A tool rental firm wants a small motor-driven welding positioner for the workbench: a turntable that holds round work, such as pipe flanges, and turns it steadily under the torch. Customers are small workshops and site crews. The units travel in vans, are used by people who have never read the instructions, and stand in spatter and grinding dust.

The welder sets the tilt before a weld, anywhere from level to upright, and it must stay there without power. Both hands are busy during a weld, so the table must start and stop without them. For repeat joints it must also stop by itself after a set time. Welding current must reach the turning work without passing through the bearings. The depot renews worn parts of the current path with hand tools.

Work is held with M10 clamp bolts or with chucks that take three M8 screws on a 100 or 120 mm circle. The bench has M10 bolts.

This is a middle-priced product. The maker is a sheet-metal, welding and machining shop. Its lathes cannot swing 300 mm, and its gear hob cuts only plain cylindrical gears.

| Need | Target or limit |
|---|---|
| Yearly volume | 400 |
| Payload | 50 kg level, 25 kg at any other tilt |
| Payload's centre of mass | up to 100 mm from the table's face and 100 mm off its centre |
| Tilt | 0 to 90 degrees |
| Turning speed | 0.3 to 6 rpm |
| Table diameter | at least 280 mm |
| Table height, level | at most 420 mm |
| Work that turns freely, upright | 500 mm diameter |
| Bench space, without loose cables | 600 x 600 mm |
| Mass | at most 40 kg |
| Welding current | 300 A, 60 % duty |
| Rocking at the table's edge | at most 1 mm |
| Force on a hand control | at most 100 N in use; survives 250 N against an end of travel |
| Supply | 230 V, single phase |

## Design

**1. Loads first**

- Level: 50 kg is 490 N. At 100 mm off centre it gives 49 N m.
- Tilted: I put the table's face 80 mm from the tilt axis, so the mass centre of 25 kg lies up to √(180² + 100²) = 206 mm from that axis: 245 N x 0.206 m = 50.5 N m. The table adds about 5 N m. I size the tilt for 90 N m.
- Turning, upright: 245 N x 0.1 m = 25 N m.
- Abuse: 250 N on a hand control at the end of its travel.

**2. Two uprights, with room for the work above the bench**

A single post beside the table would be compact, but its one pivot would carry the load on an overhang of half a table: 490 N x 0.16 m = 78 N m of bending. I choose two uprights with a cradle hung between them on trunnions, each in its own bush.

A 500 mm disc on the upright table needs 250 mm below the turning axis. Its lowest point lies between the feet, so the bench decides; I set the tilt axis at 297 mm, which leaves 47 mm. The level table is then 377 mm high.

The front pads reach 193 mm ahead of the tilt axis. The worst tilted load lies 13 mm beyond them, which the machine's own 35 kg outweighs. Anchor holes take the M10 bench bolts.

Uprights and cradle are folded 4 mm S355MC sheet. At a stall against the tilt stops I estimate 210 MPa in them; S235 would leave only 235 / 210 = 1.1, and S355MC gives 355 / 210 = 1.7. Castings would need patterns that 400 a year hardly repay.

**3. A tilt that cannot drop the work**

A friction clamp is cheap, but loosening it drops 25 kg. A second motor is wasted on a setting made before the weld. A bought worm reducer of the size used for turning is rated at 45 N m, below the 56 N m here. So a handwheel drives a single-start worm on half a 62-tooth wheel, module 2, at 80 mm centres.

- The lead angle is asin(2 / 35.8) = 3.2 degrees, low enough to lock by friction.
- Ninety degrees take 62 / 4 = 15.5 turns.
- At an assumed efficiency of 0.3, 56 N m take 56 / 62 / 0.3 = 3.0 N m, or 58 N on the handle at 52 mm radius.

The wheel is throated, so its teeth touch the worm almost along lines; a plain gear would touch at points. The hob cannot cut that, so a disc cutter mills the gaps on a dividing head. The sector is ductile iron and the worm hardened 42CrMo4, so wear falls on the softer part.

**4. End stops beside the gear**

At the same efficiency, 250 N on the handle gives 250 x 0.052 x 62 x 0.3 = 242 N m. If the stop were at the other trunnion, this torque would twist the cradle. Instead, a 16 mm pin in the sector meets the ends of a slot in a 6 mm plate welded inside the right upright. The pin takes 242 / 0.045 = 5.4 kN, at 7.5 mm from the sector's face: about 100 MPa in bending. The slot allows one degree beyond each end of the range.

**5. Rocking**

Off-centre work can swing the level cradle through the gear's play. Flanks and worm have 0.12 + 0.06 mm, so the table's edge moves 0.18 x 157 / 62 = 0.46 mm. An M8 screw with a brass tip in the left boss clamps the trunnion and removes this for lighter loads. I estimate its hold at 19 N m, still to be tested.

**6. Slow turning from a fast motor**

An 1,800 rpm motor needs 300:1 for 6 rpm. A single worm stage of 40:1 would give 45 rpm, so a 7.5:1 spur gearhead comes first.

The 120 W motor gives 0.64 N m. Through 300:1 at an efficiency of 0.5 that is 96 N m, twice the reducer's 45 N m rating. The speed board therefore limits the current: 40 N m rated, 60 N m at a stall.

The reducer hangs under the cradle's top, and the spindle passes through its hollow shaft. The motor, 4.3 kg at 0.19 m behind the tilt axis, adds 8 N m to the level load's 49 N m; the tilt's 90 N m covers that. A 6205 bearing above carries the load. A 6202 below slides in its housing against a wave spring, so the two do not fight over length. Their centres are 105 mm apart. At the 18 mm section under the upper bearing, 49 N m leave 45 N m, or 79 MPa, and the keyseat's end is stressed alike. With a stall's 60 N m this makes √(79² + 3 x 53²) = 121 MPa, against a yield of 305 MPa for normalised C45. Upright work reverses the bending at each turn, so fatigue at the sharp shoulder and the keyseat must still be worked out.

**7. Welding current round the bearings**

A copper-graphite brush presses on the table's underside at 146 mm radius. There it clears a 30 mm clamp washer at the end of a slot. The spring gives 43 N new and 17 N after 12 mm of wear (2.16 N/mm over 20 and 8 mm). A braid takes the current to a shrouded M10 stud on a phenolic block, and a short clamped lead goes on to the welder's cable. Both are of 50 mm². At 60 % duty, 300 A heat them like 300 x √0.6 = 232 A steady; welding cable of 25 and 35 mm² carries only 180 and 225 A, and of 50 mm² 285 A.

The brush alone would keep the current out of the bearings only while the return lead is connected. So a 2 mm glass-epoxy disc parts the table from the spindle. Its hub caps the spindle's spigot, and a sleeve of the same laminate surrounds each table screw and its head. The head hardly reaches past its 9 mm hole in the table, so 1.5 mm of laminate carries it in shear. At the usual 10 N m an M6 screw pulls about 10 / (0.2 x 0.006) = 8,300 N, or 8,300 / (π x 9 x 1.5) = 196 MPa, which can crack the sleeve. I therefore limit the table screws to 3 N m, which gives 59 MPa.

**8. The table**

It is 315 mm across and 12 mm thick, in C45, with three 11 mm slots for M10 bolts and M8 holes on both chuck circles. It is too large for the lathe, so it is laser-cut, then faced and bored on the mill.

**9. Controls and cables**

A pedal frees the hands, and a preset timer ends repeat runs. One press of the pedal starts such a run and the next one stops it early; a button starts it too. A late stop, pressed just after the timer has stopped the table, would start it again, so the speed board's logic takes no start from the pedal for 2 s after a timed stop.

The control box stands outside the left upright, under a visor. On 39 mm spacers, 500 mm work on the upright table would overlap it by 237 - 195 = 42 mm, measured from the frame's middle. The spacers are 139 mm long, which leaves 58 mm, less than the 100 mm that ISO 13854 asks for a hand. The frame's earth wire crosses this gap in the open, so the spacers are screwed to bare seats and bond the frame as well. The motor's lead hangs in a 700 mm loop, of which the upright table takes 455 mm.

**Making**

- Uprights, cradle and box: laser and press brake.
- Feet: sawn square tube.
- Bosses, trunnions, spindle, housings, insulating disc and sleeves: turned.
- Welding pulls sheet out of line, so bush seats, trunnion seats and dowel holes are machined after it.
- Worm blocks, brush holder, insulator, motor adapter: milled.
- Bought: gear motor, reducer, bearings, handwheel, brush, tooth wipers, switches, timer, pedal.

**Assembly**

1. Weld and machine both side frames, coat them, and press in the bushes.
2. Fit trunnions and sector to the welded cradle. Lift in the drive, lower the spindle, and tighten the upper housing's screws through notches in the spindle's flange. Fit the lower housing, its bearing and the locknut.
3. Fit brush and return lead.
4. Put spacers and tie rods on the left frame, slide in the cradle, and close with the right frame.
5. Glue a wiper to each worm block, and lift the worm into mesh. A hollow dowel in each block sets the centre distance.
6. Fit handwheel, dial, insulating disc, table with its sleeves, and control box.

For a new brush, four screws release the table, and the stud's lower nut and the saddle release the braid. The four screws go back at 3 N m, with a torque wrench.

**Check against the brief**

- Payload and mass centre: the spindle carries them at rest by the sum above, with fatigue still open; tilt gear, cradle and welds are to be tested. The margin of 1.7 in upright and cradle, at a stall against the stops, rests on an estimate and is to be tested too.
- Tilt 0 to 90 degrees: met. Holding without power rests on worm friction on both axes: to be tested.
- Speed: 6 rpm isn't shown. The ratio (1,800 / 300) gives it at the motor's 220 V, but the speed board ends at 205 V, in proportion 5.6 rpm; its top voltage must rise, and the speed be tested under load. The 0.3 rpm end needs a steady 90 rpm at the motor: to be tested.
- Table 315 mm, height 377 mm: met.
- 500 mm work: met; the nearest foot edge is 286 mm from the turning axis.
- Bench space: met, 585 x 502 mm at the worst tilt.
- Mass: met, 35 kg.
- Clamp bolts, chucks, bench bolts: met.
- 300 A: the brush is rated for it, and braid and lead carry 285 A against 232 A steady. Their heating at 60 % duty is to be tested, and so is whether the brush slides freely on so stiff a braid.
- Current kept out of the bearings: by the insulating disc and sleeves, even with the return lead off. The sleeves' rims are only 1.6 mm wide, so whether dust and spatter bridge them is to be tested. So is whether the laminate keeps its strength under a hot table. At an assumed friction of 0.2, four screws at 3 N m hold only 4 x 2,500 x 0.2 x 0.0275 = 55 N m, less than a stall's 60 N m: missed. The joint needs insulated driving pins, which aren't in the model yet.
- Hands-free start and stop: met, by the pedal in both modes. Timed stop: met. Brush change with hand tools: met.
- Rocking: 0.46 mm from the gear; bush play, bending and the insulating disc's give are to be tested. With 50 kg more than about 40 mm off centre, the clamp may slip and this play returns.
- Hand force: 58 N by calculation, to be tested. Survival of 250 N: to be tested.
- 230 V supply: met; the electrical type test is still to come.
- Price at 400 a year: not costed; to be worked out before release.
- Vans, dust in the unsealed control box, use without instructions: open until shaking, dust and user trials are done.
- Weak spots: the tilt gear is open and greased, so grinding dust reaches it. A fixed cover has no room, as the table's back passes 80 - 12 - 66 = 2 mm outside the sector's 66 mm radius; each worm block carries a nylon brush that wipes the teeth instead, to be tested in dust. On the upright table, 500 mm work turns only 58 mm beside the control box and 47 mm above the bench, where it can trap a hand. The pedal stops it, but a guard is needed too and has still to be designed. The stiffness of the long spacers has to be tested. A stalled table loads the reducer above its rating for as long as the stall lasts, so the speed board must be given a stall cut-out.

design.py (build123d, millimetres) builds the pieces and their assembly, and ends with product, the parts list, where each made piece names the folder of its shop programs. Its other words: bodies: what moves as one, the first standing still; joins: how the copies of a body hold; joints: a tree, each at 0 in the pose drawn; holds_by: the pair that keeps a setting, or hand, or load; stops: copies that meet at the end of a range; couples: gears, screws, belts and cables; cables: drawn only; order: each copy with the way it comes from, and how far; show: about six seconds of the product at work; comes_out: pulls right out; beside: lies by the product; carries: the load of its use; yearly: how many are made in a year; spec: the ratings, loads, sizes and flows of such a product; turn: leaves its place by turning; drives: what moves each axis; tools: tool points with their payload; unit: two parts of one bought reducer or screw. Part 1 of 4:

FILE: design.py
"""Bench welding positioner for 50 kg: a motor turns the table, a handwheel tilts it from 0 to 90 degrees."""

from functools import cache
from math import acos, asin, cos, degrees, hypot, pi, radians, sin, sqrt, tan

from build123d import *


# ---------------------------------------------------------------- sizes

# Axes
PIVOT_Z = 297  # tilt axis above the bench
TILT = 42
TILT_RANGE, OVERTRAVEL = 90, 1  # the stops lie beyond level and upright, for the welder's tolerance
TURN = 77  # first slot, from the tilt axis
SPINDLE_X = 13

# Fits and threads
PRESS = 0.07  # interference of a bush
CLOSE_IN = 0.06  # what its bore loses when it is pressed in
RUN = 0.06  # play of a journal
PILOT = 0.04  # play of a spigot
SEAT = 0.01  # interference of a k5 bearing seat
HOUSING_FIT = 0.02  # interference of an N7 bore
FLOAT = 0.02  # play of a G7 bore, in which an outer ring slides
LEAD_IN = 0.5
PITCH = {3: 0.5, 4: 0.7, 5: 0.8, 6: 1, 8: 1.25, 10: 1.5}
TAP_DRILL = {4: 3.3, 5: 4.2, 6: 5, 8: 6.8, 10: 8.5}
WELD_GAP = 0.3
CLEAR = {3: 3.2, 4: 4.5, 5: 5.5, 6: 6.6, 8: 9, 10: 10.5}
WASHER = {6: (6.4, 12, 1.6), 8: (8.4, 16, 1.6), 10: (10.5, 20, 2)}  # bore, outside, thickness
WASHER_T = WASHER[8][2]
SPRING_WASHER = {6: (6.1, 9.9, 1.6), 8: (8.1, 12.7, 2), 10: (10.2, 16, 2.5)}  # DIN 7980, pressed flat

# Feet
TUBE, TUBE_WALL, TUBE_R = 38, 3, 5
FOOT_X, FOOT_Y, FOOT_L, MITRE = 162.5, -8, 366, 45
PAD_L, PAD_T, PAD_OVER = 50, 5, 1.5
ANCHOR_D, ANCHOR_IN = 11, 20  # for M10 anchor bolts, from the tube's end
FOOT_TOP = PAD_T + TUBE

# Uprights; places on them are (y, z)
PLATE, BEND_R = 4, 4
SPAN = 304  # between the uprights
UPRIGHT_TOP, FRONT_Y, REAR_Y, REAR_LEAN = 344, -43, 126, 7.7
NOSE_Y, NOSE_R = -39, 45  # the round corner that the table swings past
FLANGE_H, FLANGE_R, FRONT_FLANGE_TOP, RELIEF = 20, 9, 273, 4
BOSS_D, BOSS_R, BOSS_SPIGOT, RIGHT_BOSS_T, LEFT_BOSS_T = 72, 2, 44, 10, 23
CLAMP_AT, CLAMP_L, CLAMP_TIP, CLAMP_TURN = 15, 35, (6, 2), 180  # M8 screw in the left boss that clamps the trunnion beyond its bush; it stands half a turn open
JOURNAL, BUSH_D, BUSH_L, BUSH_FLANGE_D, BUSH_FLANGE_T = 25, 30, 14, 36, 2
BUSH_LAND, BUSH_RELIEF = 8, 0.6  # the short land bears 0.4 degrees of misalignment
ROD_D, ROD_THREAD = 15, 18
ROD_SPIGOT, ROD_SPIGOT_L = 11, 3.5  # locates the side frames on each other
RODS = [(-17, 73), (90, 73)]
STOP_D, STOP_L, STOP_OUT, STOP_R, STOP_PLAY = 16, 32, 10, 45, 0.5  # dowel pin in the sector's outer face
STOP_PLATE_T, STOP_PLATE_HOLE, STOP_PLATE_R, STOP_PLATE_GAP = 6, 46, 4, 4  # the gap leaves room for its welds beside the worm blocks
STOP_PLATE_FRONT, STOP_PLATE_REAR, STOP_PLATE_TOP, STOP_PLATE_NOSE, STOP_PLATE_TONGUE = -29, 72, 41, 25, 68  # from the tilt axis
STOP_ANGLE = -24  # middle of the pin's way, from +y
LABEL, LABEL_T, LABEL_AT = (97, 60), 0.5, (32.5, 132.5)
DIAL_D, DIAL_T, DIAL_TICKS, DIAL_FROM, DIAL_STEP = 65, 1.5, 37, -100, 5
TICK_R, TICK_LONG, TICK_SHORT, TICK_W, TICK_DEPTH = 31.5, 8, 5.5, 0.2, 0.3

# Cradle; its own axes are x along the tilt axis, y along the table to the rear and z along the spindle
CRADLE_LEFT, CRADLE_RIGHT, CRADLE_W, CRADLE_TOP, CRADLE_LOW = -136, 112, 130, 30, -43
END_T, END_LOW, LOBE_R = 8, -18, 59
END_STOCK, END_SEAT_D = 2, 62  # the end plates are welded in proud, and their seats are then faced
SPARE_D, SPARE_X, SPARE_Z = 7, 74, (9, -20)  # two holes in the front flange
NOTCH_W, NOTCH_Y, NOTCH_R = 94, 53, 4  # for the reducer's input
TRUNNION_SPIGOT, TRUNNION_FLANGE, TRUNNION_NECK, TRUNNION_PCD = 20, 60, 32, 44
RIGHT_FLANGE_T, LEFT_FLANGE_T, END_PLAY, DIAL_GAP, DIAL_THREAD = 12, 7, 0.3, 0.8, 16

# Tilt gear
MODULE, TEETH, PRESSURE, BACKLASH = 2, 62, 20, 0.1
WORM_D, WORM_L, CENTRES = 35.8, 44, 80
WORM_X, WORM_RISE = 128, 21
HELIX = degrees(asin(MODULE / WORM_D))
LEAD = pi * MODULE / cos(radians(HELIX))
WORM_TIP, WORM_ROOT = WORM_D + 2 * MODULE, WORM_D - 2.5 * MODULE
GROOVE_ROOT = 1.35  # width of the worm's groove at its root; with BACKLASH, the flanks have 0.12 of play
GROOVE_START = -29.14  # where the groove's middle crosses the keyway's side
SECTOR_W, SECTOR_EDGE_D, SECTOR_BEVEL, SECTOR_HUB_D = 26, 132, 1, 112
CROWN = 0.5  # the teeth wrap a worm this much larger in radius, so the cradle's end play doesn't load their ends
SECTOR_GAP = WORM_X - SECTOR_W / 2 - CRADLE_RIGHT
SECTOR_SCREW_R, SECTOR_SCREWS, SECTOR_THREAD = 45, (-20, -105, -160), 15  # clear of the stop pin
SHAFT_D, COLLAR_D, WORM_BUSH_D = 20, 30, 26
THRUST_D, THRUST_T, THRUST_RACE, THRUST_PLAY = 35, 10, 3, 0.03  # thrust ball bearing 51104
SHIM = (SHAFT_D, 28, 0.5)  # DIN 988, picked to leave the worm 0.06 of end play
DOWEL, DOWEL_SEAT = (8.2, 10, 6), 2.5  # a ground hollow dowel, a push fit round each block's upper screw and shut in by its washer, fixes the centre distance; the block swings about it into line with the shaft
BLOCK_L, BLOCK_H, BLOCK_T, BLOCK_CHAMFER, BLOCK_PITCH, BLOCK_THREAD = 40, 42, 20, 10, 28, 12.5
BLOCKS = (-49, 53)  # along the worm
WIPER, WIPER_AT = (8.5, 6), 46  # height up to the sector's tips and width; distance from the worm's middle
WHEEL_D, RIM_W, RIM_T, RIM_AT = 118, 9, 12, 138
HUB_D, HUB_AT, HUB_L, HUB_BORE, HUB_THREAD = 30, 104, 22, 12, 16
HANDLE_R, HANDLE_ANGLE, HANDLE_D, HANDLE_L = 52, -121, 13, 54
WHEEL_KEY = (4, 16, 2.5)  # width, length and seat depth to DIN 6885

# Table
TABLE_D, TABLE_T, TABLE_FACE, TABLE_BORE, TABLE_CHAMFER = 315, 12, 80, 31, 1
SLOTS, SLOT_W, SLOT_FROM, SLOT_TO, SLOT_R = 3, 11, 50, 120, 3.5  # for M10 clamp bolts
RINGS, RING_DEPTH = (100, 180, 260), 0.5
HUB_PCD, HUB_ANGLE, HUB_HOLE, HUB_CBORE, HUB_CBORE_DEPTH = 55, 27, 9, 14, 8.5
SLEEVE_SEAT, SLEEVE_PLAY, DISC_T = 1.5, 0.2, 2  # laminate under the screws' heads and under the table keeps the welding current off the spindle
CHUCK_THREAD, CHUCK_HOLES = 8, ((120, 37), (100, 77))  # circle and first angle of three tapped holes each
TABLE_BACK = TABLE_FACE - TABLE_T

# Worm reducer, size 040 with an IEC 63 B14 input
RV_CENTRES, RV_L, RV_SIDE, RV_BACK, RV_HUB_L, RV_HUB_D, RV_BORE = 40, 100, 50, 71.5, 78, 30, 18
RV_W, RV_FEET, RV_FACE_D = 73, 71, 87  # NMRV040: width over the output flanges, which carry the housings, and over the feet
RV_SPIGOT, RV_SPIGOT_H, RV_PCD, RV_THREAD, RV_RATIO = 60, 2.5, 75, 10, 40
RV_INPUT, RV_FLANGE_D, RV_FLANGE_T, RV_PILOT, RV_INPUT_PCD, RV_INPUT_BORE = 70, 90, 8, 60, 75, 11
RV_Z = CRADLE_TOP - PLATE - RV_W / 2
RV_LOW = RV_Z - RV_W / 2
MOTOR_X = SPINDLE_X - RV_CENTRES

# Spindle and its bearings
UPPER_BEARING, LOWER_BEARING = (25, 52, 15, 33.6), (15, 35, 11, 21.4)  # bore, outside, width, inner ring
SEAL_BORE, SEAL_T = 32, 5
HOUSING_D, UPPER_FLANGE_T, UPPER_HUB_D, UPPER_H, UPPER_SHOULDER = 90, 9, 62, 26, 5
UPPER_COLLAR_D, UPPER_COLLAR_H = 66, 3.7  # passes through the cradle, onto the reducer's spigot
LOWER_FLANGE_T, LOWER_HUB_D, LOWER_H, LOWER_SHOULDER, LOWER_REGISTER = 9, 52, 22, 8, 4.5
SUPPORT = (LOWER_BEARING[0], 21, 1.5)  # DIN 988 ring on the spindle's shoulder, picked to give the wave spring its height; the nut clamps the lower inner ring against it
WAVE, WAVES, WAVE_FITTED = (28, 34.5, 0.45), 4, 2  # wave spring on the sliding outer ring: the only preload on the balls, 107 N
SPINDLE_FLANGE_D, SPINDLE_FLANGE_T, SPINDLE_SPIGOT, SPINDLE_SPIGOT_H, SPINDLE_NOTCH = 76, 8, 25, 6, 12
NUT_D, NUT_PITCH, NUT_THREAD = 14, 1.5, 20
SPINDLE_KEY = (6, 50, 3.5)
UPPER_BEARING_Z = CRADLE_TOP + UPPER_SHOULDER
NUT_Z = RV_LOW - LOWER_SHOULDER - WAVE_FITTED - LOWER_BEARING[2]
SPINDLE_END = NUT_Z - NUT_THREAD

# Gear motor, along its axis from the gearhead's face
MOTOR_D, MOTOR_PCD, GEARHEAD_L, MOTOR_FLANGE_T, MOTOR_TUBE_L, MOTOR_CAP_L = 80, 94, 55, 12, 123, 30
GEARHEAD_OFFSET, GEARHEAD_PILOT, GEARHEAD_RATIO, GEARHEAD_SHAFT_L = 15, 30, 7.5, 35
ADAPTER_T, ADAPTER_H, ADAPTER_R, ADAPTER_SPIGOT_H, ADAPTER_CBORE, ADAPTER_CBORE_DEPTH = 12, 94, 5, 2.5, 9.5, 6
MOTOR_KEY, MOTOR_KEY_AT = (4, 16, 2.5), -25
BRUSH_CAP_D, BRUSH_CAP_AT, GLAND_AT, GLAND_ANGLE, GLAND_SEAT = 19, 14, 10, 36, 39
MOTOR_TUBE_AT = GEARHEAD_L + MOTOR_FLANGE_T
MOTOR_CAP_AT = MOTOR_TUBE_AT + MOTOR_TUBE_L
MOTOR_LEAD_D, TIE_AT, TIE_ANGLE, TIE_W, TIE_T = 6, 110, 125, 4.8, 1.3
TIE_R = (MOTOR_D + MOTOR_LEAD_D) / 2 + 0.1

# Welding current return
BRUSH_SIZE, BRUSH_L, BRUSH_CORNER = (20, 40), 32, 4  # across and along its track, to IEC 60136; 12 mm may wear away
BRUSH_TRACK, BRUSH_ANGLE = 146, 139  # brush and holder pass outside a 30 mm clamp washer at the end of a slot
HOLDER, HOLDER_H, HOLDER_FLOOR, BRUSH_PLAY, POCKET_R, POCKET_DEPTH = (26, 46), 64, 12, 0.2, 4.5, 31
BRAID_D, BRAID_AT, BRAID_SLOT, BRAID_SLOT_DEPTH = 10, 7, 13, 29  # 50 mm2; it leaves the brush's outer face, through a slot in the holder
INSULATOR, INSULATOR_FLOOR, INSULATOR_GROOVE, INSULATOR_PITCH = (46, 50), 20, 4, 28
SHROUD_H, SHROUD_BORE, LUG_SLOT = 36, 28, 15  # the insulator shrouds the stud; its bore takes a socket wrench, and its slots keep both lugs from turning
LEG_H, LEG_T, LEG_GROOVE = 18, 12, 1.5  # below the shroud; the lead is clamped to it, so its free lug can't reach gearhead or upright
SADDLE_W, SADDLE_T, SADDLE_PITCH, SADDLE_SQUEEZE = 10, 1.5, 26, 0.5
SPRING_D, SPRING_WIRE, SPRING_COILS, SPRING_FREE, SPRING_HOLE = 18, 1.6, 7, 44, 19
LUG_T, LEAD_D, LEAD_L, STUD_L, STUD_NUT_H = 3, 14, 50, 60, 8.4
LEAD_AT, ANGLE_LUG_H = 20, 22  # the lead hangs this far behind the stud
BRAID_LUG_T, BRAID_BARREL_D = 3, 13
BRUSH_X, BRUSH_Y = SPINDLE_X + BRUSH_TRACK * cos(radians(BRUSH_ANGLE)), BRUSH_TRACK * sin(radians(BRUSH_ANGLE))
SPRING_L = TABLE_BACK - BRUSH_L - HOLDER_FLOOR
INSULATOR_Y = (CRADLE_W + INSULATOR[1]) / 2 - BRUSH_Y
INSULATOR_Z = -INSULATOR_FLOOR

# Control box; places on its panels are (x, z)
SHEET, SHEET_R = 1.5, 1.5
BOX_RIGHT, BOX_W, BOX_FRONT, BOX_L, BOX_Z, BOX_H = -295, 100, -45, 243, 168, 197  # clear of 500 mm work on the upright table
LIP, LIP_SHORT, HOOD_GAP, VISOR, VISOR_R = 20, 3, 0.6, 22, 4
HOOD_SCREW_IN, HOOD_SCREW_Z, HOOD_HOLE, HOOD_EARTH = 12, 75, 5, (60, -45)
SPACER_D, SPACER_THREAD = 14, 13
SPACERS = [(-15, 117), (84, 117), (-15, 245), (70, 245)]  # (y, z)
FRAME_EARTH, GROMMET, GROMMET_LIP = (35, 248), (5, 9, 13), 1.5  # (y, z) of the frame's earth stud; bore, hole and lips of the grommet that faces it
EARTH_STUD_L, FRAME_STUD_L, TOOTHED_WASHER, EARTH_NUT_H = 12, 16, (4.3, 8, 0.8), 3.2
PANEL_X, PANEL_PITCH, TOP_ROW, SECOND_ROW = BOX_RIGHT - BOX_W / 2, 25.5, 232, 187
LAMP, RESET, POWER = [(PANEL_X + k * PANEL_PITCH, TOP_ROW) for k in (-1, 0, 1)]
MODE, LOCK, REVERSE = [(PANEL_X + k * PANEL_PITCH, SECOND_ROW) for k in (-1, 0, 1)]
KNOB, TIMER = (PANEL_X, 151), (PANEL_X, 110)
PANEL_HOLE, KNOB_HOLE, TIMER_HOLE = 12.5, 7.5, 45.5  # the timer takes the 45 mm cut-out of IEC 61554
LEVER_THROW = 16
CORD, BREAKER, EARTH = (PANEL_X - 20, 95), (PANEL_X + 20, 95), (PANEL_X - 20, 125)  # rear panel
PEDAL_SOCKET, WELDER_SOCKET, MOTOR_SOCKET = (PANEL_X - 20, 200), (PANEL_X - 20, 165), (PANEL_X - 10, 240)
CORD_HOLE, MOTOR_HOLE, CLINCH_HOLE, STANDOFF_HOLE, STUD_HOLE = 16.5, 20.5, 5.4, 4.2, 4
BOARD, BOARD_T, BOARD_HOLES, BOARD_AT, STANDOFF = (180, 105), 1.6, (85, 95), (87, 181), 10
FILTER, FILTER_EARS, FILTER_PITCH, FILTER_AT = (50, 45, 22), (82, 12, 0.8), 72, (120, 94)  # can, mounting ears and (y, z) of the mains filter
BOARD_KEY = 20  # one screw stands in from its corner, so the board fits one way only
CONNECTORS = {  # first pin on the board, direction of the row, and pitch
    "J1": ((-19, -45), 0, 7.5), "J2": ((-19, 45), 0, 7.5), "J3": ((-73, 45), 0, 2.5), "J4": ((82, 17), 90, 2.5), "J5": ((81, -35), 90, 5),
}
CONTROL_PINS = ("+12V", "GO", "HOLD", "HELD", "RUN", "LINK", "FWD", "REV", "GND")  # of J4
BOX_Y = BOX_FRONT + BOX_L / 2
SPACER_L = -BOX_RIGHT - SPAN / 2 - PLATE

PEDAL, PEDAL_H, PEDAL_AT, PEDAL_ANGLE, PEDAL_FOOT, PEDAL_PIVOT = (51, 84), 19, (11, -267), -9, 3, (17, 13)
PLUG_AT, PLUG_ANGLE, PLUG_D = (72, -178), -7, 15
COIL_AT, COIL_R, PEDAL_LEAD_D = (35, -138), 43, 4.5

LOW = (Align.CENTER, Align.CENTER, Align.MIN)
HIGH = (Align.CENTER, Align.CENTER, Align.MAX)


# ---------------------------------------------------------------- sketches and features


def polar(r, angle):
    return r * cos(radians(angle)), r * sin(radians(angle))


def by_worm(along, down, z=0):
    """A place on an upright, along the worm and down toward it from the tilt axis, which lies at height z."""
    return tuple(Vector(0, z) + Vector(polar(along, WORM_RISE)) + Vector(polar(down, WORM_RISE - 90)))[:2]


def circle_of(pcd, count, first=45):
    return [polar(pcd / 2, first + k * 360 / count) for k in range(count)]


def contour(corners):
    """The (diameter, z) points of a turned outline; a third number at a corner is its chamfer."""
    points = []
    for k, (d, z, *size) in enumerate(corners):
        if not size:
            points.append((d, z))
            continue
        for other in (corners[k - 1], corners[(k + 1) % len(corners)]):
            share = size[0] / hypot((other[0] - d) / 2, other[1] - z)
            points.append((d + (other[0] - d) * share, z + (other[1] - z) * share))
    return points


def half_section(corners):
    with BuildSketch(Plane.XZ) as section:
        with BuildLine():
            Polyline(*[(d / 2, z) for d, z in contour(corners)], close=True)
        make_face()
    return section.sketch


def ring(bore, outside, length, edge=0, z=0):
    """Outline of a sleeve, with its outer edges chamfered."""
    broken = (edge,) if edge else ()
    return [(bore, z), (outside, z, *broken), (outside, z + length, *broken), (bore, z + length)]


def drill_depth(size, thread):
    return thread + 2 * PITCH[size]


@cache
def tapped(size, thread):
    """The room of a blind tapped hole, from z = 0 downward."""
    core, depth = TAP_DRILL[size], drill_depth(size, thread)
    with BuildPart() as hole:
        revolve(half_section([(0, 0), (size, 0), (size, -thread), (core, -thread), (core, -depth), (0, -depth - 0.3 * core)]), Axis.Z)
    return hole.part


def through(points, d, plane=Plane.XY):
    with BuildSketch(plane) as holes:
        with Locations(*points):
            Circle(d / 2)
    return holes.sketch


def keyseat(key, shaft, at):
    """Floor of the seat for a parallel key, on the +x side of a shaft along z."""
    width, length, depth = key
    with BuildSketch(Plane.YZ.offset(shaft / 2 - depth)) as seat:
        with Locations((0, at)):
            SlotOverall(length, width, rotation=90)
    return seat.sketch


def keyed_bore(key, bore, plane=Plane.XY):
    width, _, depth = key
    with BuildSketch(plane) as hole:
        Circle(bore / 2)
        Rectangle(bore / 2 - depth + width + 0.3, width, align=(Align.MIN, Align.CENTER))
    return hole.sketch


def channel(plane, width, height, wall, radius, lip=0):
    """Section of bent sheet that lies on its back, with or without lips turned inward."""
    tall = height if lip else height + 2 * (wall + radius)
    with BuildSketch(plane) as section:
        with Locations((0, tall / 2)):
            RectangleRounded(width, tall, radius + wall)
            RectangleRounded(width - 2 * wall, tall - 2 * wall, radius, mode=Mode.SUBTRACT)
        with Locations((0, height - wall * bool(lip))):
            Rectangle(width - 2 * lip, tall, align=(Align.CENTER, Align.MIN), mode=Mode.SUBTRACT)
    return section.sketch


def hexagon(flats, plane=Plane.XY):
    with BuildSketch(plane) as shape:
        RegularPolygon(flats / 2, 6, major_radius=False)
    return shape.sketch


def corners_near(sketch, *points):
    return [sketch.vertices().sort_by_distance((*point, 0))[0] for point in points]


# ---------------------------------------------------------------- frame

ANCHORS = (ANCHOR_IN - FOOT_L / 2, FOOT_L / 2 - ANCHOR_IN)
PAD_HOLE = PAD_L / 2 - PAD_OVER - ANCHOR_IN


def make_foot():
    """Square tube with open, mitred ends, which let a key reach the anchor bolts."""
    with BuildPart() as foot:
        with BuildSketch(Plane.XZ):
            RectangleRounded(TUBE, TUBE, TUBE_R)
            RectangleRounded(TUBE - 2 * TUBE_WALL, TUBE - 2 * TUBE_WALL, TUBE_R - TUBE_WALL, mode=Mode.SUBTRACT)
        extrude(amount=FOOT_L / 2, both=True)
        with BuildSketch(Plane.YZ):
            Trapezoid(FOOT_L, TUBE, 90 - MITRE)
        extrude(amount=TUBE, both=True, mode=Mode.INTERSECT)
        extrude(through([(0, y) for y in ANCHORS], ANCHOR_D), -TUBE, mode=Mode.SUBTRACT)
    return foot.part


def make_foot_pad():
    with BuildPart() as pad:
        with BuildSketch():
            RectangleRounded(TUBE, PAD_L, 1)
            with Locations((0, PAD_HOLE)):
                Circle(ANCHOR_D / 2, mode=Mode.SUBTRACT)
        extrude(amount=PAD_T)
    return pad.part


BEND_OUT = BEND_R + PLATE
FRONT_BEND_Y = FRONT_Y + BEND_OUT
REAR_BEND_Y = REAR_Y - BEND_OUT / cos(radians(REAR_LEAN))
REAR_BEND_TOP_Y = REAR_BEND_Y - (UPRIGHT_TOP - FOOT_TOP) * tan(radians(REAR_LEAN))
UPRIGHT_BENDS = [((FRONT_BEND_Y, FRONT_FLANGE_TOP), (FRONT_BEND_Y, FOOT_TOP)), ((REAR_BEND_Y, FOOT_TOP), (REAR_BEND_TOP_Y, UPRIGHT_TOP))]
BLOCK_SCREWS = [by_worm(along, CENTRES + side * BLOCK_PITCH / 2, PIVOT_Z) for along in BLOCKS for side in (-1, 1)]
DOWELS = BLOCK_SCREWS[::2]
RIGHT_HOLES = [(at, ROD_SPIGOT) for at in RODS] + [(at, DOWEL[1] if at in DOWELS else CLEAR[8]) for at in BLOCK_SCREWS]
LEFT_HOLES = [(at, ROD_SPIGOT) for at in RODS] + [(at, CLEAR[6]) for at in SPACERS] + [(FRAME_EARTH, STUD_HOLE)]


def upright_web():
    """The flat part of an upright between its bends, with a relief over the front flange."""
    with BuildSketch() as web:
        with BuildLine():
            Polyline(*UPRIGHT_BENDS[0], *UPRIGHT_BENDS[1], (NOSE_Y, UPRIGHT_TOP), (NOSE_Y, FRONT_FLANGE_TOP), close=True)
        make_face()
        fillet(corners_near(web, (NOSE_Y, UPRIGHT_TOP)), NOSE_R)
        with Locations((NOSE_Y, FRONT_FLANGE_TOP + RELIEF / 2)):
            SlotCenterToCenter(2 * (FRONT_BEND_Y - NOSE_Y), RELIEF, mode=Mode.SUBTRACT)
        with Locations((0, PIVOT_Z)):
            Circle((BOSS_SPIGOT + WELD_GAP) / 2, mode=Mode.SUBTRACT)
    return web.sketch


def upright(holes):
    """Tapered plate with both edges folded outward; x is the product's y, and y its z."""
    with BuildPart() as plate:
        extrude(upright_web(), PLATE, dir=(0, 0, 1))
        for start, end in UPRIGHT_BENDS:
            run = Vector(end) - Vector(start)
            with BuildSketch(Plane(start, x_dir=run.cross(Vector(0, 0, 1)), z_dir=-run)):
                with Locations((0, BEND_OUT)):
                    Circle(BEND_OUT)
                    Circle(BEND_R, mode=Mode.SUBTRACT)
                Rectangle(BEND_OUT, BEND_OUT, align=Align.MIN, mode=Mode.INTERSECT)
                with Locations((BEND_R, BEND_OUT)):
                    Rectangle(PLATE, FLANGE_H - BEND_OUT, align=Align.MIN)
            extrude(amount=run.length, dir=run.normalized())
            tip = plate.edges(Select.LAST).group_by(Axis.Z)[-1].filter_by(lambda edge: abs(edge.length - PLATE) < 0.01)
            fillet(tip.sort_by(Axis.Y)[-1], FLANGE_R)
        for at, d in holes:
            extrude(through([at], d), PLATE, mode=Mode.SUBTRACT)
    return plate.part


def make_right_upright():
    return upright(RIGHT_HOLES)


def make_left_upright():
    with BuildPart() as plate:
        add(mirror(upright(LEFT_HOLES), Plane.YZ, mode=Mode.PRIVATE))
    return plate.part


def boss_outline(thick):
    return [(BUSH_D, -PLATE, LEAD_IN), (BOSS_SPIGOT, -PLATE, LEAD_IN), (BOSS_SPIGOT, 0), (BOSS_D, 0), (BOSS_D, thick), (BUSH_D, thick, LEAD_IN)]


def boss_blank(thick):
    with BuildPart() as boss:
        revolve(half_section(boss_outline(thick)), Axis.Z)
        fillet(boss.faces().sort_by(Axis.Z)[-1].outer_wire().edges(), BOSS_R)
    return boss.part


INDEX_L, INDEX_DEPTH = 4, 0.4  # the mark that the dial is read against


def make_right_boss():
    with BuildPart() as boss:
        add(boss_blank(RIGHT_BOSS_T))
        with BuildSketch(Plane.YZ.offset(BOSS_D / 2)):
            Polygon((-INDEX_DEPTH, RIGHT_BOSS_T), (0, RIGHT_BOSS_T - INDEX_DEPTH), (INDEX_DEPTH, RIGHT_BOSS_T), align=None)
        extrude(amount=-INDEX_L, mode=Mode.SUBTRACT)
    return boss.part


def make_left_boss():
    with BuildPart() as boss:
        add(boss_blank(LEFT_BOSS_T))
        extrude(through([(0, CLAMP_AT)], 8, Plane.XZ), -BOSS_D, mode=Mode.SUBTRACT)
    return boss.part


def make_clamp_screw():
    """Bought; its brass tip spares the journal."""
    tip_d, tip_l = CLAMP_TIP
    with BuildPart() as screw:
        add(cap_screw(8, CLAMP_L))
        with Locations((0, 0, -CLAMP_L)):
            Cylinder(tip_d / 2, tip_l, align=HIGH)
    return screw.part


BUSH_BORE = JOURNAL + CLOSE_IN
PIVOT_BUSH = [
    (BUSH_BORE + BUSH_RELIEF, -BUSH_FLANGE_T, LEAD_IN), (BUSH_FLANGE_D, -BUSH_FLANGE_T, 0.3), (BUSH_FLANGE_D, 0),
    (BUSH_D + PRESS, 0), (BUSH_D + PRESS, BUSH_L, LEAD_IN), (BUSH_BORE, BUSH_L, 0.3),
    (BUSH_BORE, BUSH_L - BUSH_LAND), (BUSH_BORE + BUSH_RELIEF, BUSH_L - BUSH_LAND - 1),
]


def make_pivot_bush():
    with BuildPart() as bush:
        revolve(half_section(PIVOT_BUSH), Axis.Z)
    return bush.part


def make_stop_pin():
    """Bought."""
    with BuildPart() as pin:
        revolve(half_section(ring(0, STOP_D, STOP_L, 1)), Axis.Z)
    return pin.part


def make_stop_plate():
    """Stiffens the right upright between pivot and worm blocks. The sector's pin meets the ends of its slot, so the stall torque stays out of the cradle."""
    half, short = TILT_RANGE / 2 + OVERTRAVEL, degrees(STOP_PLAY / STOP_R)
    edge, room = CENTRES - BLOCK_H / 2 - STOP_PLATE_GAP, BLOCK_T / 2 + STOP_PLATE_GAP
    tongue = (BLOCKS[0] + room, BLOCKS[1] - room)
    with BuildPart() as plate:
        with BuildSketch() as outline:
            Polygon(
                (STOP_PLATE_FRONT, STOP_PLATE_TOP), (STOP_PLATE_FRONT, STOP_PLATE_FRONT * tan(radians(WORM_RISE)) - edge / cos(radians(WORM_RISE))),
                by_worm(tongue[0], edge), *[by_worm(along, STOP_PLATE_TONGUE) for along in tongue], by_worm(tongue[1], edge),
                by_worm(BLOCKS[1] + BLOCK_T / 2, edge), (STOP_PLATE_REAR, STOP_PLATE_TOP), align=None,
            )
            chamfer(corners_near(outline, (STOP_PLATE_FRONT, STOP_PLATE_TOP)), STOP_PLATE_NOSE)
            fillet(outline.vertices(), STOP_PLATE_R)
            Circle(STOP_PLATE_HOLE / 2, mode=Mode.SUBTRACT)
            with BuildLine(mode=Mode.PRIVATE) as path:
                CenterArc((0, 0), STOP_R, STOP_ANGLE - half + short, 2 * (half - short))
            SlotArc(path.edge(), STOP_D + 2 * STOP_PLAY, mode=Mode.SUBTRACT)
        extrude(amount=STOP_PLATE_T)
    return plate.part


def pillar(outline, size, thread):
    """Round bar, tapped at both ends."""
    with BuildPart() as bar:
        revolve(half_section(outline), Axis.Z)
        with Locations(Pos(0, 0, outline[-1][1]), Location((0, 0, outline[0][1]), (180, 0, 0))):
            add(tapped(size, thread), mode=Mode.SUBTRACT)
    return bar.part


ROD_END = [(0, -ROD_SPIGOT_L), (ROD_SPIGOT - PILOT, -ROD_SPIGOT_L, LEAD_IN), (ROD_SPIGOT - PILOT, 0), (ROD_D, 0, LEAD_IN)]
TIE_ROD = ROD_END + [(d, SPAN - z, *edge) for d, z, *edge in ROD_END[::-1]]


def make_tie_rod():
    return pillar(TIE_ROD, 8, ROD_THREAD)


def make_rating_plate():
    with BuildPart() as plate:
        with BuildSketch():
            RectangleRounded(*LABEL, 1)
        extrude(amount=LABEL_T)
    return plate.part


# ---------------------------------------------------------------- cradle

CRADLE_L = CRADLE_RIGHT - CRADLE_LEFT
RV_SCREWS = circle_of(RV_PCD, 4)
TRUNNION_SCREWS = circle_of(TRUNNION_PCD, 4)
SECTOR_HOLES = [polar(SECTOR_SCREW_R, angle) for angle in SECTOR_SCREWS]
INSULATOR_SCREWS = [(side * INSULATOR_PITCH / 2, INSULATOR_FLOOR / 2) for side in (-1, 1)]
FLANGE_CORNERS = ((0, 10), (-1, 3))  # radius at the left and at the right end


def cradle_opening():
    """Clears the upper housing's collar, with a notch for each of its screws."""
    with BuildSketch() as opening:
        with Locations((SPINDLE_X, 0)):
            Circle(UPPER_COLLAR_D / 2 + 0.5)
            for angle in (45, 135):
                SlotCenterToCenter(RV_PCD, CLEAR[6] + 0.4, rotation=angle)
    return opening.sketch


def make_cradle():
    """Channel that carries the drive under its top."""
    with BuildPart() as cradle:
        end = Plane((CRADLE_LEFT, 0, CRADLE_TOP), x_dir=(0, -1, 0), z_dir=(1, 0, 0))
        extrude(channel(end, CRADLE_W, CRADLE_TOP - CRADLE_LOW, PLATE, BEND_R), CRADLE_L, dir=(1, 0, 0))
        with Locations((CRADLE_LEFT, 0, END_LOW), (CRADLE_RIGHT, 0, END_LOW)):  # the flanges step back to pass the worm
            Box(2 * END_T, CRADLE_W, CRADLE_W, align=HIGH, mode=Mode.SUBTRACT)
        for end, radius in FLANGE_CORNERS:
            fillet(cradle.edges().filter_by(Axis.Y).group_by(Axis.Z)[0].group_by(Axis.X)[end], radius)
        with BuildSketch():
            with Locations((MOTOR_X, NOTCH_Y)):
                RectangleRounded(NOTCH_W, CRADLE_W, NOTCH_R, align=(Align.CENTER, Align.MIN))
        extrude(amount=CRADLE_W, both=True, mode=Mode.SUBTRACT)
        extrude(cradle_opening(), CRADLE_TOP, dir=(0, 0, 1), mode=Mode.SUBTRACT)
        extrude(through([(SPARE_X, z) for z in SPARE_Z], SPARE_D, Plane.XZ), CRADLE_W, mode=Mode.SUBTRACT)
        extrude(through([(BRUSH_X + x, INSULATOR_Z + z) for x, z in INSULATOR_SCREWS], CLEAR[6], Plane.XZ), -CRADLE_W, mode=Mode.SUBTRACT)
    return cradle.part


def end_plate_outline():
    """Fills the channel's end, with a round lobe below the tilt axis."""
    width, top = CRADLE_W - 2 * (PLATE + WELD_GAP), CRADLE_TOP - PLATE
    with BuildSketch() as outline:
        Circle(LOBE_R)
        split(bisect_by=Plane.XZ)
        with Locations((0, (top + END_LOW) / 2)):
            Rectangle(width, top - END_LOW)
        fillet(outline.vertices().group_by(Axis.Y)[-1], BEND_R + 0.5)
    return outline.sketch


def end_plate(*openings, proud=0):
    """What stands proud of the channel, below z = 0, is cut back only under the trunnion."""
    with BuildPart() as plate:
        extrude(end_plate_outline(), END_T, dir=(0, 0, 1))
        if proud:
            extrude(end_plate_outline(), proud, dir=(0, 0, -1))
            Cylinder(END_SEAT_D / 2, proud, align=HIGH, mode=Mode.SUBTRACT)
        for holes in (through([(0, 0)], TRUNNION_SPIGOT), through(TRUNNION_SCREWS, 6), *openings):
            extrude(holes, END_T, both=True, mode=Mode.SUBTRACT)
    return plate.part


def make_right_end_plate():
    return end_plate(through(SECTOR_HOLES, CLEAR[8]))


def make_left_end_plate():
    return end_plate(proud=END_STOCK)


def trunnion_outline(end_x, flange, boss):
    shoulder = SPAN / 2 - BUSH_FLANGE_T - END_PLAY - end_x
    tip = SPAN / 2 + PLATE + boss + DIAL_GAP - end_x
    return [
        (0, 1 - END_T), (TRUNNION_SPIGOT - PILOT, 1 - END_T, LEAD_IN), (TRUNNION_SPIGOT - PILOT, 0),
        (TRUNNION_FLANGE - PILOT, 0, LEAD_IN), (TRUNNION_FLANGE - PILOT, flange, LEAD_IN), (TRUNNION_NECK, flange),
        (TRUNNION_NECK, shoulder, LEAD_IN), (JOURNAL - RUN, shoulder), (JOURNAL - RUN, tip, 1), (0, tip),
    ]


RIGHT_TRUNNION = trunnion_outline(CRADLE_RIGHT, RIGHT_FLANGE_T, RIGHT_BOSS_T)
LEFT_TRUNNION = trunnion_outline(-CRADLE_LEFT, LEFT_FLANGE_T, LEFT_BOSS_T)
DIAL_AT = RIGHT_TRUNNION[-1][1]


def make_right_trunnion():
    with BuildPart() as trunnion:
        revolve(half_section(RIGHT_TRUNNION), Axis.Z)
        extrude(through(TRUNNION_SCREWS, CLEAR[6]), RIGHT_FLANGE_T, mode=Mode.SUBTRACT)
        with Locations((0, 0, DIAL_AT)):
            add(tapped(8, DIAL_THREAD), mode=Mode.SUBTRACT)
    return trunnion.part


def make_left_trunnion():
    with BuildPart() as trunnion:
        revolve(half_section(LEFT_TRUNNION), Axis.Z)
        extrude(through(TRUNNION_SCREWS, CLEAR[6]), LEFT_FLANGE_T, mode=Mode.SUBTRACT)
    return trunnion.part


TICKS = [(DIAL_FROM + k * DIAL_STEP, TICK_SHORT if k % 2 else TICK_LONG) for k in range(DIAL_TICKS)]


def make_dial():
    with BuildPart() as dial:
        with BuildSketch():
            Circle(DIAL_D / 2)
            Circle(WASHER[8][0] / 2, mode=Mode.SUBTRACT)
        extrude(amount=DIAL_T)
        with BuildSketch(Plane.XY.offset(DIAL_T)):
            for angle, length in TICKS:
                with Locations(polar(TICK_R - length / 2, angle)):
                    Rectangle(length, TICK_W, rotation=angle)
        extrude(amount=-TICK_DEPTH, mode=Mode.SUBTRACT)
    return dial.part


# ---------------------------------------------------------------- tilt gear

SECTOR_TOP = SECTOR_GAP + SECTOR_W
SECTOR_MID = SECTOR_GAP + SECTOR_W / 2
SECTOR_BLANK = [
    (TRUNNION_FLANGE, 0, LEAD_IN), (SECTOR_HUB_D, 0), (SECTOR_HUB_D, SECTOR_GAP),
    (SECTOR_EDGE_D, SECTOR_GAP, SECTOR_BEVEL), (SECTOR_EDGE_D, SECTOR_TOP, SECTOR_BEVEL), (TRUNNION_FLANGE, SECTOR_TOP, LEAD_IN),
]
SECTOR_PITCH_R = MODULE * TEETH / 2 / cos(radians(HELIX))
THROAT_R, WRAP_R = WORM_D / 2 - MODULE, WORM_D / 2 + CROWN
GAP_DEPTH = 2.75 * MODULE  # from the root to beyond the tips
TOOTH_PHASE = 0.5  # pitches from the cut edge to the first gap
SECTOR_TURN = 4 * 360 / TEETH  # from +x to the cut edge, so that -y is the middle of the worm's way
GAP_ANGLES = [SECTOR_TURN - (TOOTH_PHASE + k) * 360 / TEETH for k in range(TEETH // 2)]
SECTOR_THREADS = [polar(SECTOR_SCREW_R, angle + SECTOR_TURN) for angle in SECTOR_SCREWS]
STOP_AT = polar(STOP_R, STOP_ANGLE - TILT_RANGE / 2 + SECTOR_TURN)
STOP_SEAT = STOP_L - STOP_OUT


def involute(r, base):
    return tan(acos(base / r)) - acos(base / r)


def flank(z, rise, side):
    """A point of a worm wheel's flank, z beside the worm's axis and rise above the root; the gap lies on +x."""
    wrap = asin(z / WRAP_R)
    slope = tan(radians(PRESSURE)) * cos(wrap) + side * tan(radians(HELIX)) * sin(wrap)
    base = SECTOR_PITCH_R / hypot(1, slope)
    r = SECTOR_PITCH_R + WRAP_R - sqrt((WRAP_R + 1.25 * MODULE) ** 2 - z**2) + rise
    half = (LEAD / 4 + BACKLASH / 2 - WRAP_R * (1 - cos(wrap)) * slope) / SECTOR_PITCH_R + involute(r, base) - involute(SECTOR_PITCH_R, base)
    return polar(r, degrees(WRAP_R * wrap * tan(radians(HELIX)) / SECTOR_PITCH_R + side * half))


def tooth_gap(z):
    with BuildSketch(Plane.XY.offset(SECTOR_MID + z)) as gap:
        with BuildLine():
            for side in (-1, 1):
                ThreePointArc(*[flank(z, rise, side) for rise in (0, GAP_DEPTH / 2, GAP_DEPTH)])
            for rise in (0, GAP_DEPTH):
                Line(flank(z, rise, -1), flank(z, rise, 1))
        make_face()
    return gap.sketch


def make_sector():
    """Half a throated worm wheel, piloted on the right trunnion's flange; it carries the stop pin."""
    with BuildPart() as sector:
        revolve(half_section(SECTOR_BLANK), Axis.Z)
        with BuildSketch(Plane.XZ):
            with Locations((CENTRES, SECTOR_MID)):
                Circle(THROAT_R)
        revolve(axis=Axis.Z, mode=Mode.SUBTRACT)
        split(bisect_by=Plane.XZ.rotated((0, 0, SECTOR_TURN)))
        gap = loft([tooth_gap(k * (SECTOR_W + 1) / 8) for k in range(-4, 5)], mode=Mode.PRIVATE)
        with Locations(*[Rot(0, 0, angle) for angle in GAP_ANGLES]):
            add(gap, mode=Mode.SUBTRACT)
        with Locations(*[Location((x, y, 0), (180, 0, 0)) for x, y in SECTOR_THREADS]):
            add(tapped(8, SECTOR_THREAD), mode=Mode.SUBTRACT)
        with Locations((*STOP_AT, SECTOR_TOP)):
            CounterSinkHole(STOP_D / 2, STOP_D / 2 + LEAD_IN, STOP_SEAT, 90)
    return sector.part


SHAFT_FRONT = BLOCKS[0] - BLOCK_T / 2
SHAFT_END = HUB_AT + HUB_L - 1
COLLARS = (BLOCKS[0] + BLOCK_T / 2 + THRUST_T, BLOCKS[1] - BLOCK_T / 2 - THRUST_T - SHIM[2])
WORM_RAMP = 3
CENTRE_HOLE = 6  # mouth of a 60 degree centre
WORM_SHAFT = [
    (0, SHAFT_FRONT), (SHAFT_D - RUN, SHAFT_FRONT, LEAD_IN), (SHAFT_D - RUN, COLLARS[0]), (COLLAR_D, COLLARS[0], LEAD_IN),
    (COLLAR_D, -WORM_L / 2), (WORM_TIP, WORM_RAMP - WORM_L / 2), (WORM_TIP, WORM_L / 2 - WORM_RAMP), (COLLAR_D, WORM_L / 2),
    (COLLAR_D, COLLARS[1], LEAD_IN), (SHAFT_D - RUN, COLLARS[1]), (SHAFT_D - RUN, HUB_AT, LEAD_IN),
    (HUB_BORE - PILOT, HUB_AT), (HUB_BORE - PILOT, SHAFT_END, LEAD_IN), (0, SHAFT_END),
]
WHEEL_KEY_AT = (HUB_AT + SHAFT_END) / 2


def worm_groove():
    """One turn of the right-hand groove, from z = 0."""
    depth = (WORM_TIP - WORM_ROOT) / 2 + 0.3
    mouth = GROOVE_ROOT + 2 * depth * tan(radians(PRESSURE))
    with BuildPart() as groove:
        with BuildLine():
            Helix(LEAD, LEAD, WORM_ROOT / 2)
        with BuildSketch(Plane.XZ):
            with Locations((WORM_ROOT / 2, 0)):
                Polygon((0, -GROOVE_ROOT / 2), (depth, -mouth / 2), (depth, mouth / 2), (0, GROOVE_ROOT / 2), align=None)
        sweep(is_frenet=True)
    return groove.part


def make_worm_shaft():
    with BuildPart() as shaft:
        revolve(half_section(WORM_SHAFT), Axis.Z)
        groove = worm_groove()
        for turn in range(round(WORM_L / LEAD) + 2):
            with Locations((0, 0, GROOVE_START + turn * LEAD)):
                add(groove, mode=Mode.SUBTRACT)
        extrude(keyseat(WHEEL_KEY, HUB_BORE, WHEEL_KEY_AT), HUB_BORE, mode=Mode.SUBTRACT)
        with Locations(Pos(0, 0, SHAFT_END), Location((0, 0, SHAFT_FRONT), (180, 0, 0))):
            add(tapped(5, HUB_THREAD), mode=Mode.SUBTRACT)
        with Locations(Pos(0, 0, SHAFT_FRONT), Location((0, 0, SHAFT_END), (180, 0, 0))):
            Cone(CENTRE_HOLE / 2, 0, CENTRE_HOLE / 2 / tan(radians(30)), align=LOW, mode=Mode.SUBTRACT)
    return shaft.part


BLOCK_SEAT = SPAN / 2 - WORM_X


def block_outline():
    with BuildSketch() as outline:
        with Locations((BLOCK_SEAT - BLOCK_L / 2, 0)):
            Rectangle(BLOCK_L, BLOCK_H)
        chamfer(outline.vertices().group_by(Axis.X)[0], BLOCK_CHAMFER)
    return outline.sketch


def make_worm_block():
    with BuildPart() as block:
        extrude(block_outline(), BLOCK_T / 2, both=True)
        Hole(WORM_BUSH_D / 2)
        chamfer(block.edges().filter_by(GeomType.CIRCLE).sort_by(Axis.Z)[-1], LEAD_IN)
        upper, lower = [Location((BLOCK_SEAT, side * BLOCK_PITCH / 2, 0), (0, 90, 0)) for side in (-1, 1)]
        with Locations(upper, lower):
            add(tapped(8, BLOCK_THREAD), mode=Mode.SUBTRACT)
        with Locations(upper):
            Hole(DOWEL[1] / 2, DOWEL_SEAT)
    return block.part


def make_tooth_wiper():
    """Bought; drawn without the bristles' last 6.5 mm, which reach into the sector's gaps."""
    with BuildPart() as wiper:
        Box(SECTOR_W, *WIPER, align=(Align.CENTER, Align.MAX, Align.CENTER))
    return wiper.part


WORM_BUSH = [(SHAFT_D + CLOSE_IN, 0, 0.3), (WORM_BUSH_D + PRESS, 0, LEAD_IN), (WORM_BUSH_D + PRESS, BLOCK_T, 0.3), (SHAFT_D + CLOSE_IN, BLOCK_T, 0.3)]


def make_worm_bush():
    with BuildPart() as bush:
        revolve(half_section(WORM_BUSH), Axis.Z)
    return bush.part


def make_thrust_seat_ring():
    with BuildPart() as race:
        revolve(half_section(ring(SHAFT_D + 1, THRUST_D, THRUST_RACE, 0.3)), Axis.Z)
    return race.part


def make_thrust_shaft_ring():
    with BuildPart() as race:
        revolve(half_section(ring(SHAFT_D, THRUST_D, THRUST_RACE, 0.3, THRUST_T - THRUST_RACE)), Axis.Z)
        revolve(half_section(ring(SHAFT_D + 2, THRUST_D - 2, THRUST_T - 2 * THRUST_RACE - THRUST_PLAY, z=THRUST_RACE + THRUST_PLAY)), Axis.Z)
    return race.part


HANDLE_SEAT = RIM_AT + RIM_T / 2 - HUB_AT


def make_handwheel():
    """Bought: dished, three spokes, bored and keyed."""
    rim_r, rim_z = (WHEEL_D - RIM_W) / 2, RIM_AT - HUB_AT
    with BuildPart() as wheel:
        revolve(half_section(ring(0, HUB_D, HUB_L, 1.5)), Axis.Z)
        with BuildSketch(Plane.XZ):
            with Locations((rim_r, rim_z)):
                RectangleRounded(RIM_W, RIM_T, 3)
        revolve(axis=Axis.Z)
        for angle in range(HANDLE_ANGLE, HANDLE_ANGLE + 360, 120):
            for r, z, width in ((HUB_D / 4, HUB_L - 7, 15), (rim_r, rim_z - 1, 12)):
                with BuildSketch(Plane((*polar(r, angle), z), x_dir=(*polar(1, angle + 90), 0), z_dir=(*polar(1, angle), 0))):
                    RectangleRounded(width, 7, 2.5)
            loft()
        with Locations((*polar(HANDLE_R, HANDLE_ANGLE), HANDLE_SEAT)):
            Cylinder(6.5, RIM_T - 1, align=HIGH)
            Hole(3, RIM_T)
        extrude(keyed_bore(WHEEL_KEY, HUB_BORE), HUB_L, mode=Mode.SUBTRACT)
    return wheel.part


def make_handle():
    neck = HANDLE_D - 2
    with BuildPart() as handle:
        revolve(half_section([(0, -9), (6, -9, LEAD_IN), (6, 0), (neck, 0), (HANDLE_D, HANDLE_L / 2), (HANDLE_D, HANDLE_L, 1.5), (0, HANDLE_L)]), Axis.Z)
    return handle.part


# ---------------------------------------------------------------- table and spindle

HUB_SCREWS = circle_of(HUB_PCD, 4, HUB_ANGLE)
CHUCK_SCREWS = [at for pcd, first in CHUCK_HOLES for at in circle_of(pcd, 3, first)]


def table_slots():
    with BuildSketch() as slots:
        with PolarLocations((SLOT_FROM + SLOT_TO) / 2, SLOTS):
            RectangleRounded(SLOT_TO - SLOT_FROM, SLOT_W, SLOT_R)
    return slots.sketch


def make_table():
    with BuildPart() as table:
        revolve(half_section([(TABLE_BORE, 0, LEAD_IN), (TABLE_D, 0, LEAD_IN), (TABLE_D, TABLE_T, TABLE_CHAMFER), (TABLE_BORE, TABLE_T, LEAD_IN)]), Axis.Z)
        for d in RINGS:  # centring rings
            revolve(half_section([(d - 2 * RING_DEPTH, TABLE_T), (d, TABLE_T - RING_DEPTH), (d + 2 * RING_DEPTH, TABLE_T)]), Axis.Z, mode=Mode.SUBTRACT)
        extrude(table_slots(), TABLE_T, mode=Mode.SUBTRACT)
        with Locations(*[(x, y, TABLE_T) for x, y in HUB_SCREWS]):
            CounterBoreHole(HUB_HOLE / 2, HUB_CBORE / 2, HUB_CBORE_DEPTH)
            CounterSinkHole(HUB_CBORE / 2, HUB_CBORE / 2 + LEAD_IN, HUB_CBORE_DEPTH, 90)
        with Locations(*[(x, y, TABLE_T) for x, y in CHUCK_SCREWS]):
            CounterSinkHole(CHUCK_THREAD / 2, CHUCK_THREAD / 2 + LEAD_IN, counter_sink_angle=90)
    return table.part


def make_table_sleeve():
    """Keeps a table screw and its head off the table; z = 0 is the counterbore's floor."""
    tube, cup, room = HUB_HOLE - SLEEVE_PLAY, HUB_CBORE - SLEEVE_PLAY, CAP_HEAD[6][0] + 0.6
    low, top = SLEEVE_PLAY + HUB_CBORE_DEPTH - TABLE_T, HUB_CBORE_DEPTH - 1
    with BuildPart() as body:
        revolve(half_section([
            (CLEAR[6], low), (tube, low), (tube, 0), (cup, 0), (cup, top), (room, top), (room, SLEEVE_SEAT), (CLEAR[6], SLEEVE_SEAT),
        ]), Axis.Z)
    return body.part


def make_insulating_disc():
    """Lies between spindle and table; its hub centres the table and caps the spindle's spigot."""
    hub, room, top = TABLE_BORE - PILOT, SPINDLE_TOP - SPINDLE_FACE + 0.5, DISC_T + TABLE_T - 1
    with BuildPart() as disc:
        revolve(half_section([
            (0, room), (SPINDLE_SPIGOT, room), (SPINDLE_SPIGOT, 0), (SPINDLE_FLANGE_D, 0), (SPINDLE_FLANGE_D, DISC_T),
            (hub, DISC_T), (hub, top, LEAD_IN), (0, top),
        ]), Axis.Z)
        extrude(through(HUB_SCREWS, CLEAR[6]), DISC_T, mode=Mode.SUBTRACT)
    return disc.part


SPINDLE_TOP = TABLE_BACK + SPINDLE_SPIGOT_H
SPINDLE_FACE = TABLE_BACK - DISC_T
SPINDLE_NECK = SPINDLE_FACE - SPINDLE_FLANGE_T
UPPER_SEAT = (UPPER_BEARING_Z - 1, UPPER_BEARING_Z + UPPER_BEARING[2])
LOWER_SEAT = (NUT_Z + 1, NUT_Z + LOWER_BEARING[2] + SUPPORT[2])
NOTCH_ANGLES = [angle - TURN for angle in range(45, 360, 90)]  # notches in the flange pass the upper housing's screws
RELIEF_D, RELIEF_L = NUT_D - 2.4, 3
SPINDLE = [
    (0, SPINDLE_END), (NUT_D, SPINDLE_END, 1), (NUT_D, LOWER_SEAT[0]), (LOWER_BEARING[0] + SEAT, LOWER_SEAT[0] + LEAD_IN),
    (LOWER_BEARING[0] + SEAT, LOWER_SEAT[1]), (RV_BORE - PILOT, LOWER_SEAT[1], 0.3), (RV_BORE - PILOT, UPPER_SEAT[0]),
    (UPPER_BEARING[0] + SEAT, UPPER_SEAT[0], LEAD_IN), (UPPER_BEARING[0] + SEAT, UPPER_SEAT[1]), (SEAL_BORE, UPPER_SEAT[1], LEAD_IN),
    (SEAL_BORE, SPINDLE_NECK), (SPINDLE_FLANGE_D, SPINDLE_NECK, LEAD_IN), (SPINDLE_FLANGE_D, SPINDLE_FACE, LEAD_IN),
    (SPINDLE_SPIGOT - PILOT, SPINDLE_FACE), (SPINDLE_SPIGOT - PILOT, SPINDLE_TOP, LEAD_IN), (0, SPINDLE_TOP),
]

def make_spindle():
    with BuildPart() as spindle:
        revolve(half_section(SPINDLE), Axis.Z)
        revolve(half_section(ring(RELIEF_D, NUT_D + 1, RELIEF_L, z=LOWER_SEAT[0] - RELIEF_L)), Axis.Z, mode=Mode.SUBTRACT)
        extrude(keyseat(SPINDLE_KEY, RV_BORE, RV_Z), RV_BORE, mode=Mode.SUBTRACT)
        with BuildSketch(Plane.XY.offset(SPINDLE_NECK)):
            with Locations(*HUB_SCREWS):
                Circle(3)
            for angle in NOTCH_ANGLES:
                with Locations(polar((RV_PCD + SPINDLE_NOTCH) / 2, angle)):
                    SlotCenterToCenter(SPINDLE_NOTCH, SPINDLE_NOTCH, rotation=angle)
        extrude(amount=SPINDLE_FLANGE_T, mode=Mode.SUBTRACT)
        with Locations((0, 0, SPINDLE_END)):
            Cone(CENTRE_HOLE / 2, 0, CENTRE_HOLE / 2 / tan(radians(30)), align=LOW, mode=Mode.SUBTRACT)
    return spindle.part


UPPER_HOUSING = [
    (UPPER_BEARING[1] - 6, 0), (RV_SPIGOT, 0), (RV_SPIGOT, -UPPER_COLLAR_H, 0.3),
    (UPPER_COLLAR_D, -UPPER_COLLAR_H, LEAD_IN), (UPPER_COLLAR_D, 0), (HOUSING_D, 0, LEAD_IN),
    (HOUSING_D, UPPER_FLANGE_T, LEAD_IN), (UPPER_HUB_D, UPPER_FLANGE_T), (UPPER_HUB_D, UPPER_H, LEAD_IN),
    (UPPER_BEARING[1] - HOUSING_FIT, UPPER_H, LEAD_IN), (UPPER_BEARING[1] - HOUSING_FIT, UPPER_SHOULDER), (UPPER_BEARING[1] - 6, UPPER_SHOULDER),
]
LOWER_HOUSING = [
    (WAVE[0] - 1, LOWER_REGISTER), (RV_SPIGOT, LOWER_REGISTER), (RV_SPIGOT, 0, LEAD_IN), (HOUSING_D, 0, LEAD_IN),
    (HOUSING_D, LOWER_FLANGE_T, LEAD_IN), (LOWER_HUB_D, LOWER_FLANGE_T), (LOWER_HUB_D, LOWER_H, LEAD_IN),
    (LOWER_BEARING[1] + FLOAT, LOWER_H, LEAD_IN), (LOWER_BEARING[1] + FLOAT, LOWER_SHOULDER), (WAVE[0] - 1, LOWER_SHOULDER),
]


def housing(outline, flange):
    with BuildPart() as body:
        revolve(half_section(outline), Axis.Z)
        extrude(through(RV_SCREWS, CLEAR[6]), flange, mode=Mode.SUBTRACT)
    return body.part


def make_upper_housing():
    return housing(UPPER_HOUSING, UPPER_FLANGE_T)


def make_lower_housing():
    return housing(LOWER_HOUSING, LOWER_FLANGE_T)


def bearing_ring(bearing, outer):
    bore, outside, width, split_d = bearing
    with BuildPart() as race:
        revolve(half_section(ring(split_d + 0.2, outside, width, 0.3) if outer else ring(bore, split_d, width)), Axis.Z)
    return race.part


def make_wave_spring():
    """Bought: an open ring of strip, 4.1 high when free; its crests stand 0.1 into what they press."""
    bore, outside, strip = WAVE
    swing = (WAVE_FITTED - strip) / 2 + 0.1
    with BuildPart() as spring:
        for angle in range(10, 360, 10):
            with BuildSketch(Plane.XZ.rotated((0, 0, angle))):
                with Locations(((bore + outside) / 4, WAVE_FITTED / 2 + swing * sin(radians(WAVES * angle)))):
                    Rectangle((outside - bore) / 2, strip)
        loft()
    return spring.part


def make_lip_seal():
    outside = UPPER_BEARING[1]
    with BuildPart() as seal:
        revolve(half_section([
            (SEAL_BORE, 1), (SEAL_BORE + 4, 1), (SEAL_BORE + 5, SEAL_T - 1.5), (outside - 4, SEAL_T - 1.5), (outside - 4, 0),
            (outside, 0, LEAD_IN), (outside, SEAL_T), (SEAL_BORE + 2, SEAL_T), (SEAL_BORE, 2),
        ]), Axis.Z)
    return seal.part


def parallel_key(key, shaft, at):
    with BuildPart() as bar:
        extrude(keyseat(key, shaft, at), key[0])
    return bar.part


# ---------------------------------------------------------------- rotation drive

RV_WHEEL_D, RV_WORM_D, RV_SLEEVE_D, RV_COLLAR_D, RV_BALLS, RV_WORM_ROOM = 61, 18, 20, 26, 38, 64
RV_INPUT_SCREWS = circle_of(RV_INPUT_PCD, 4)
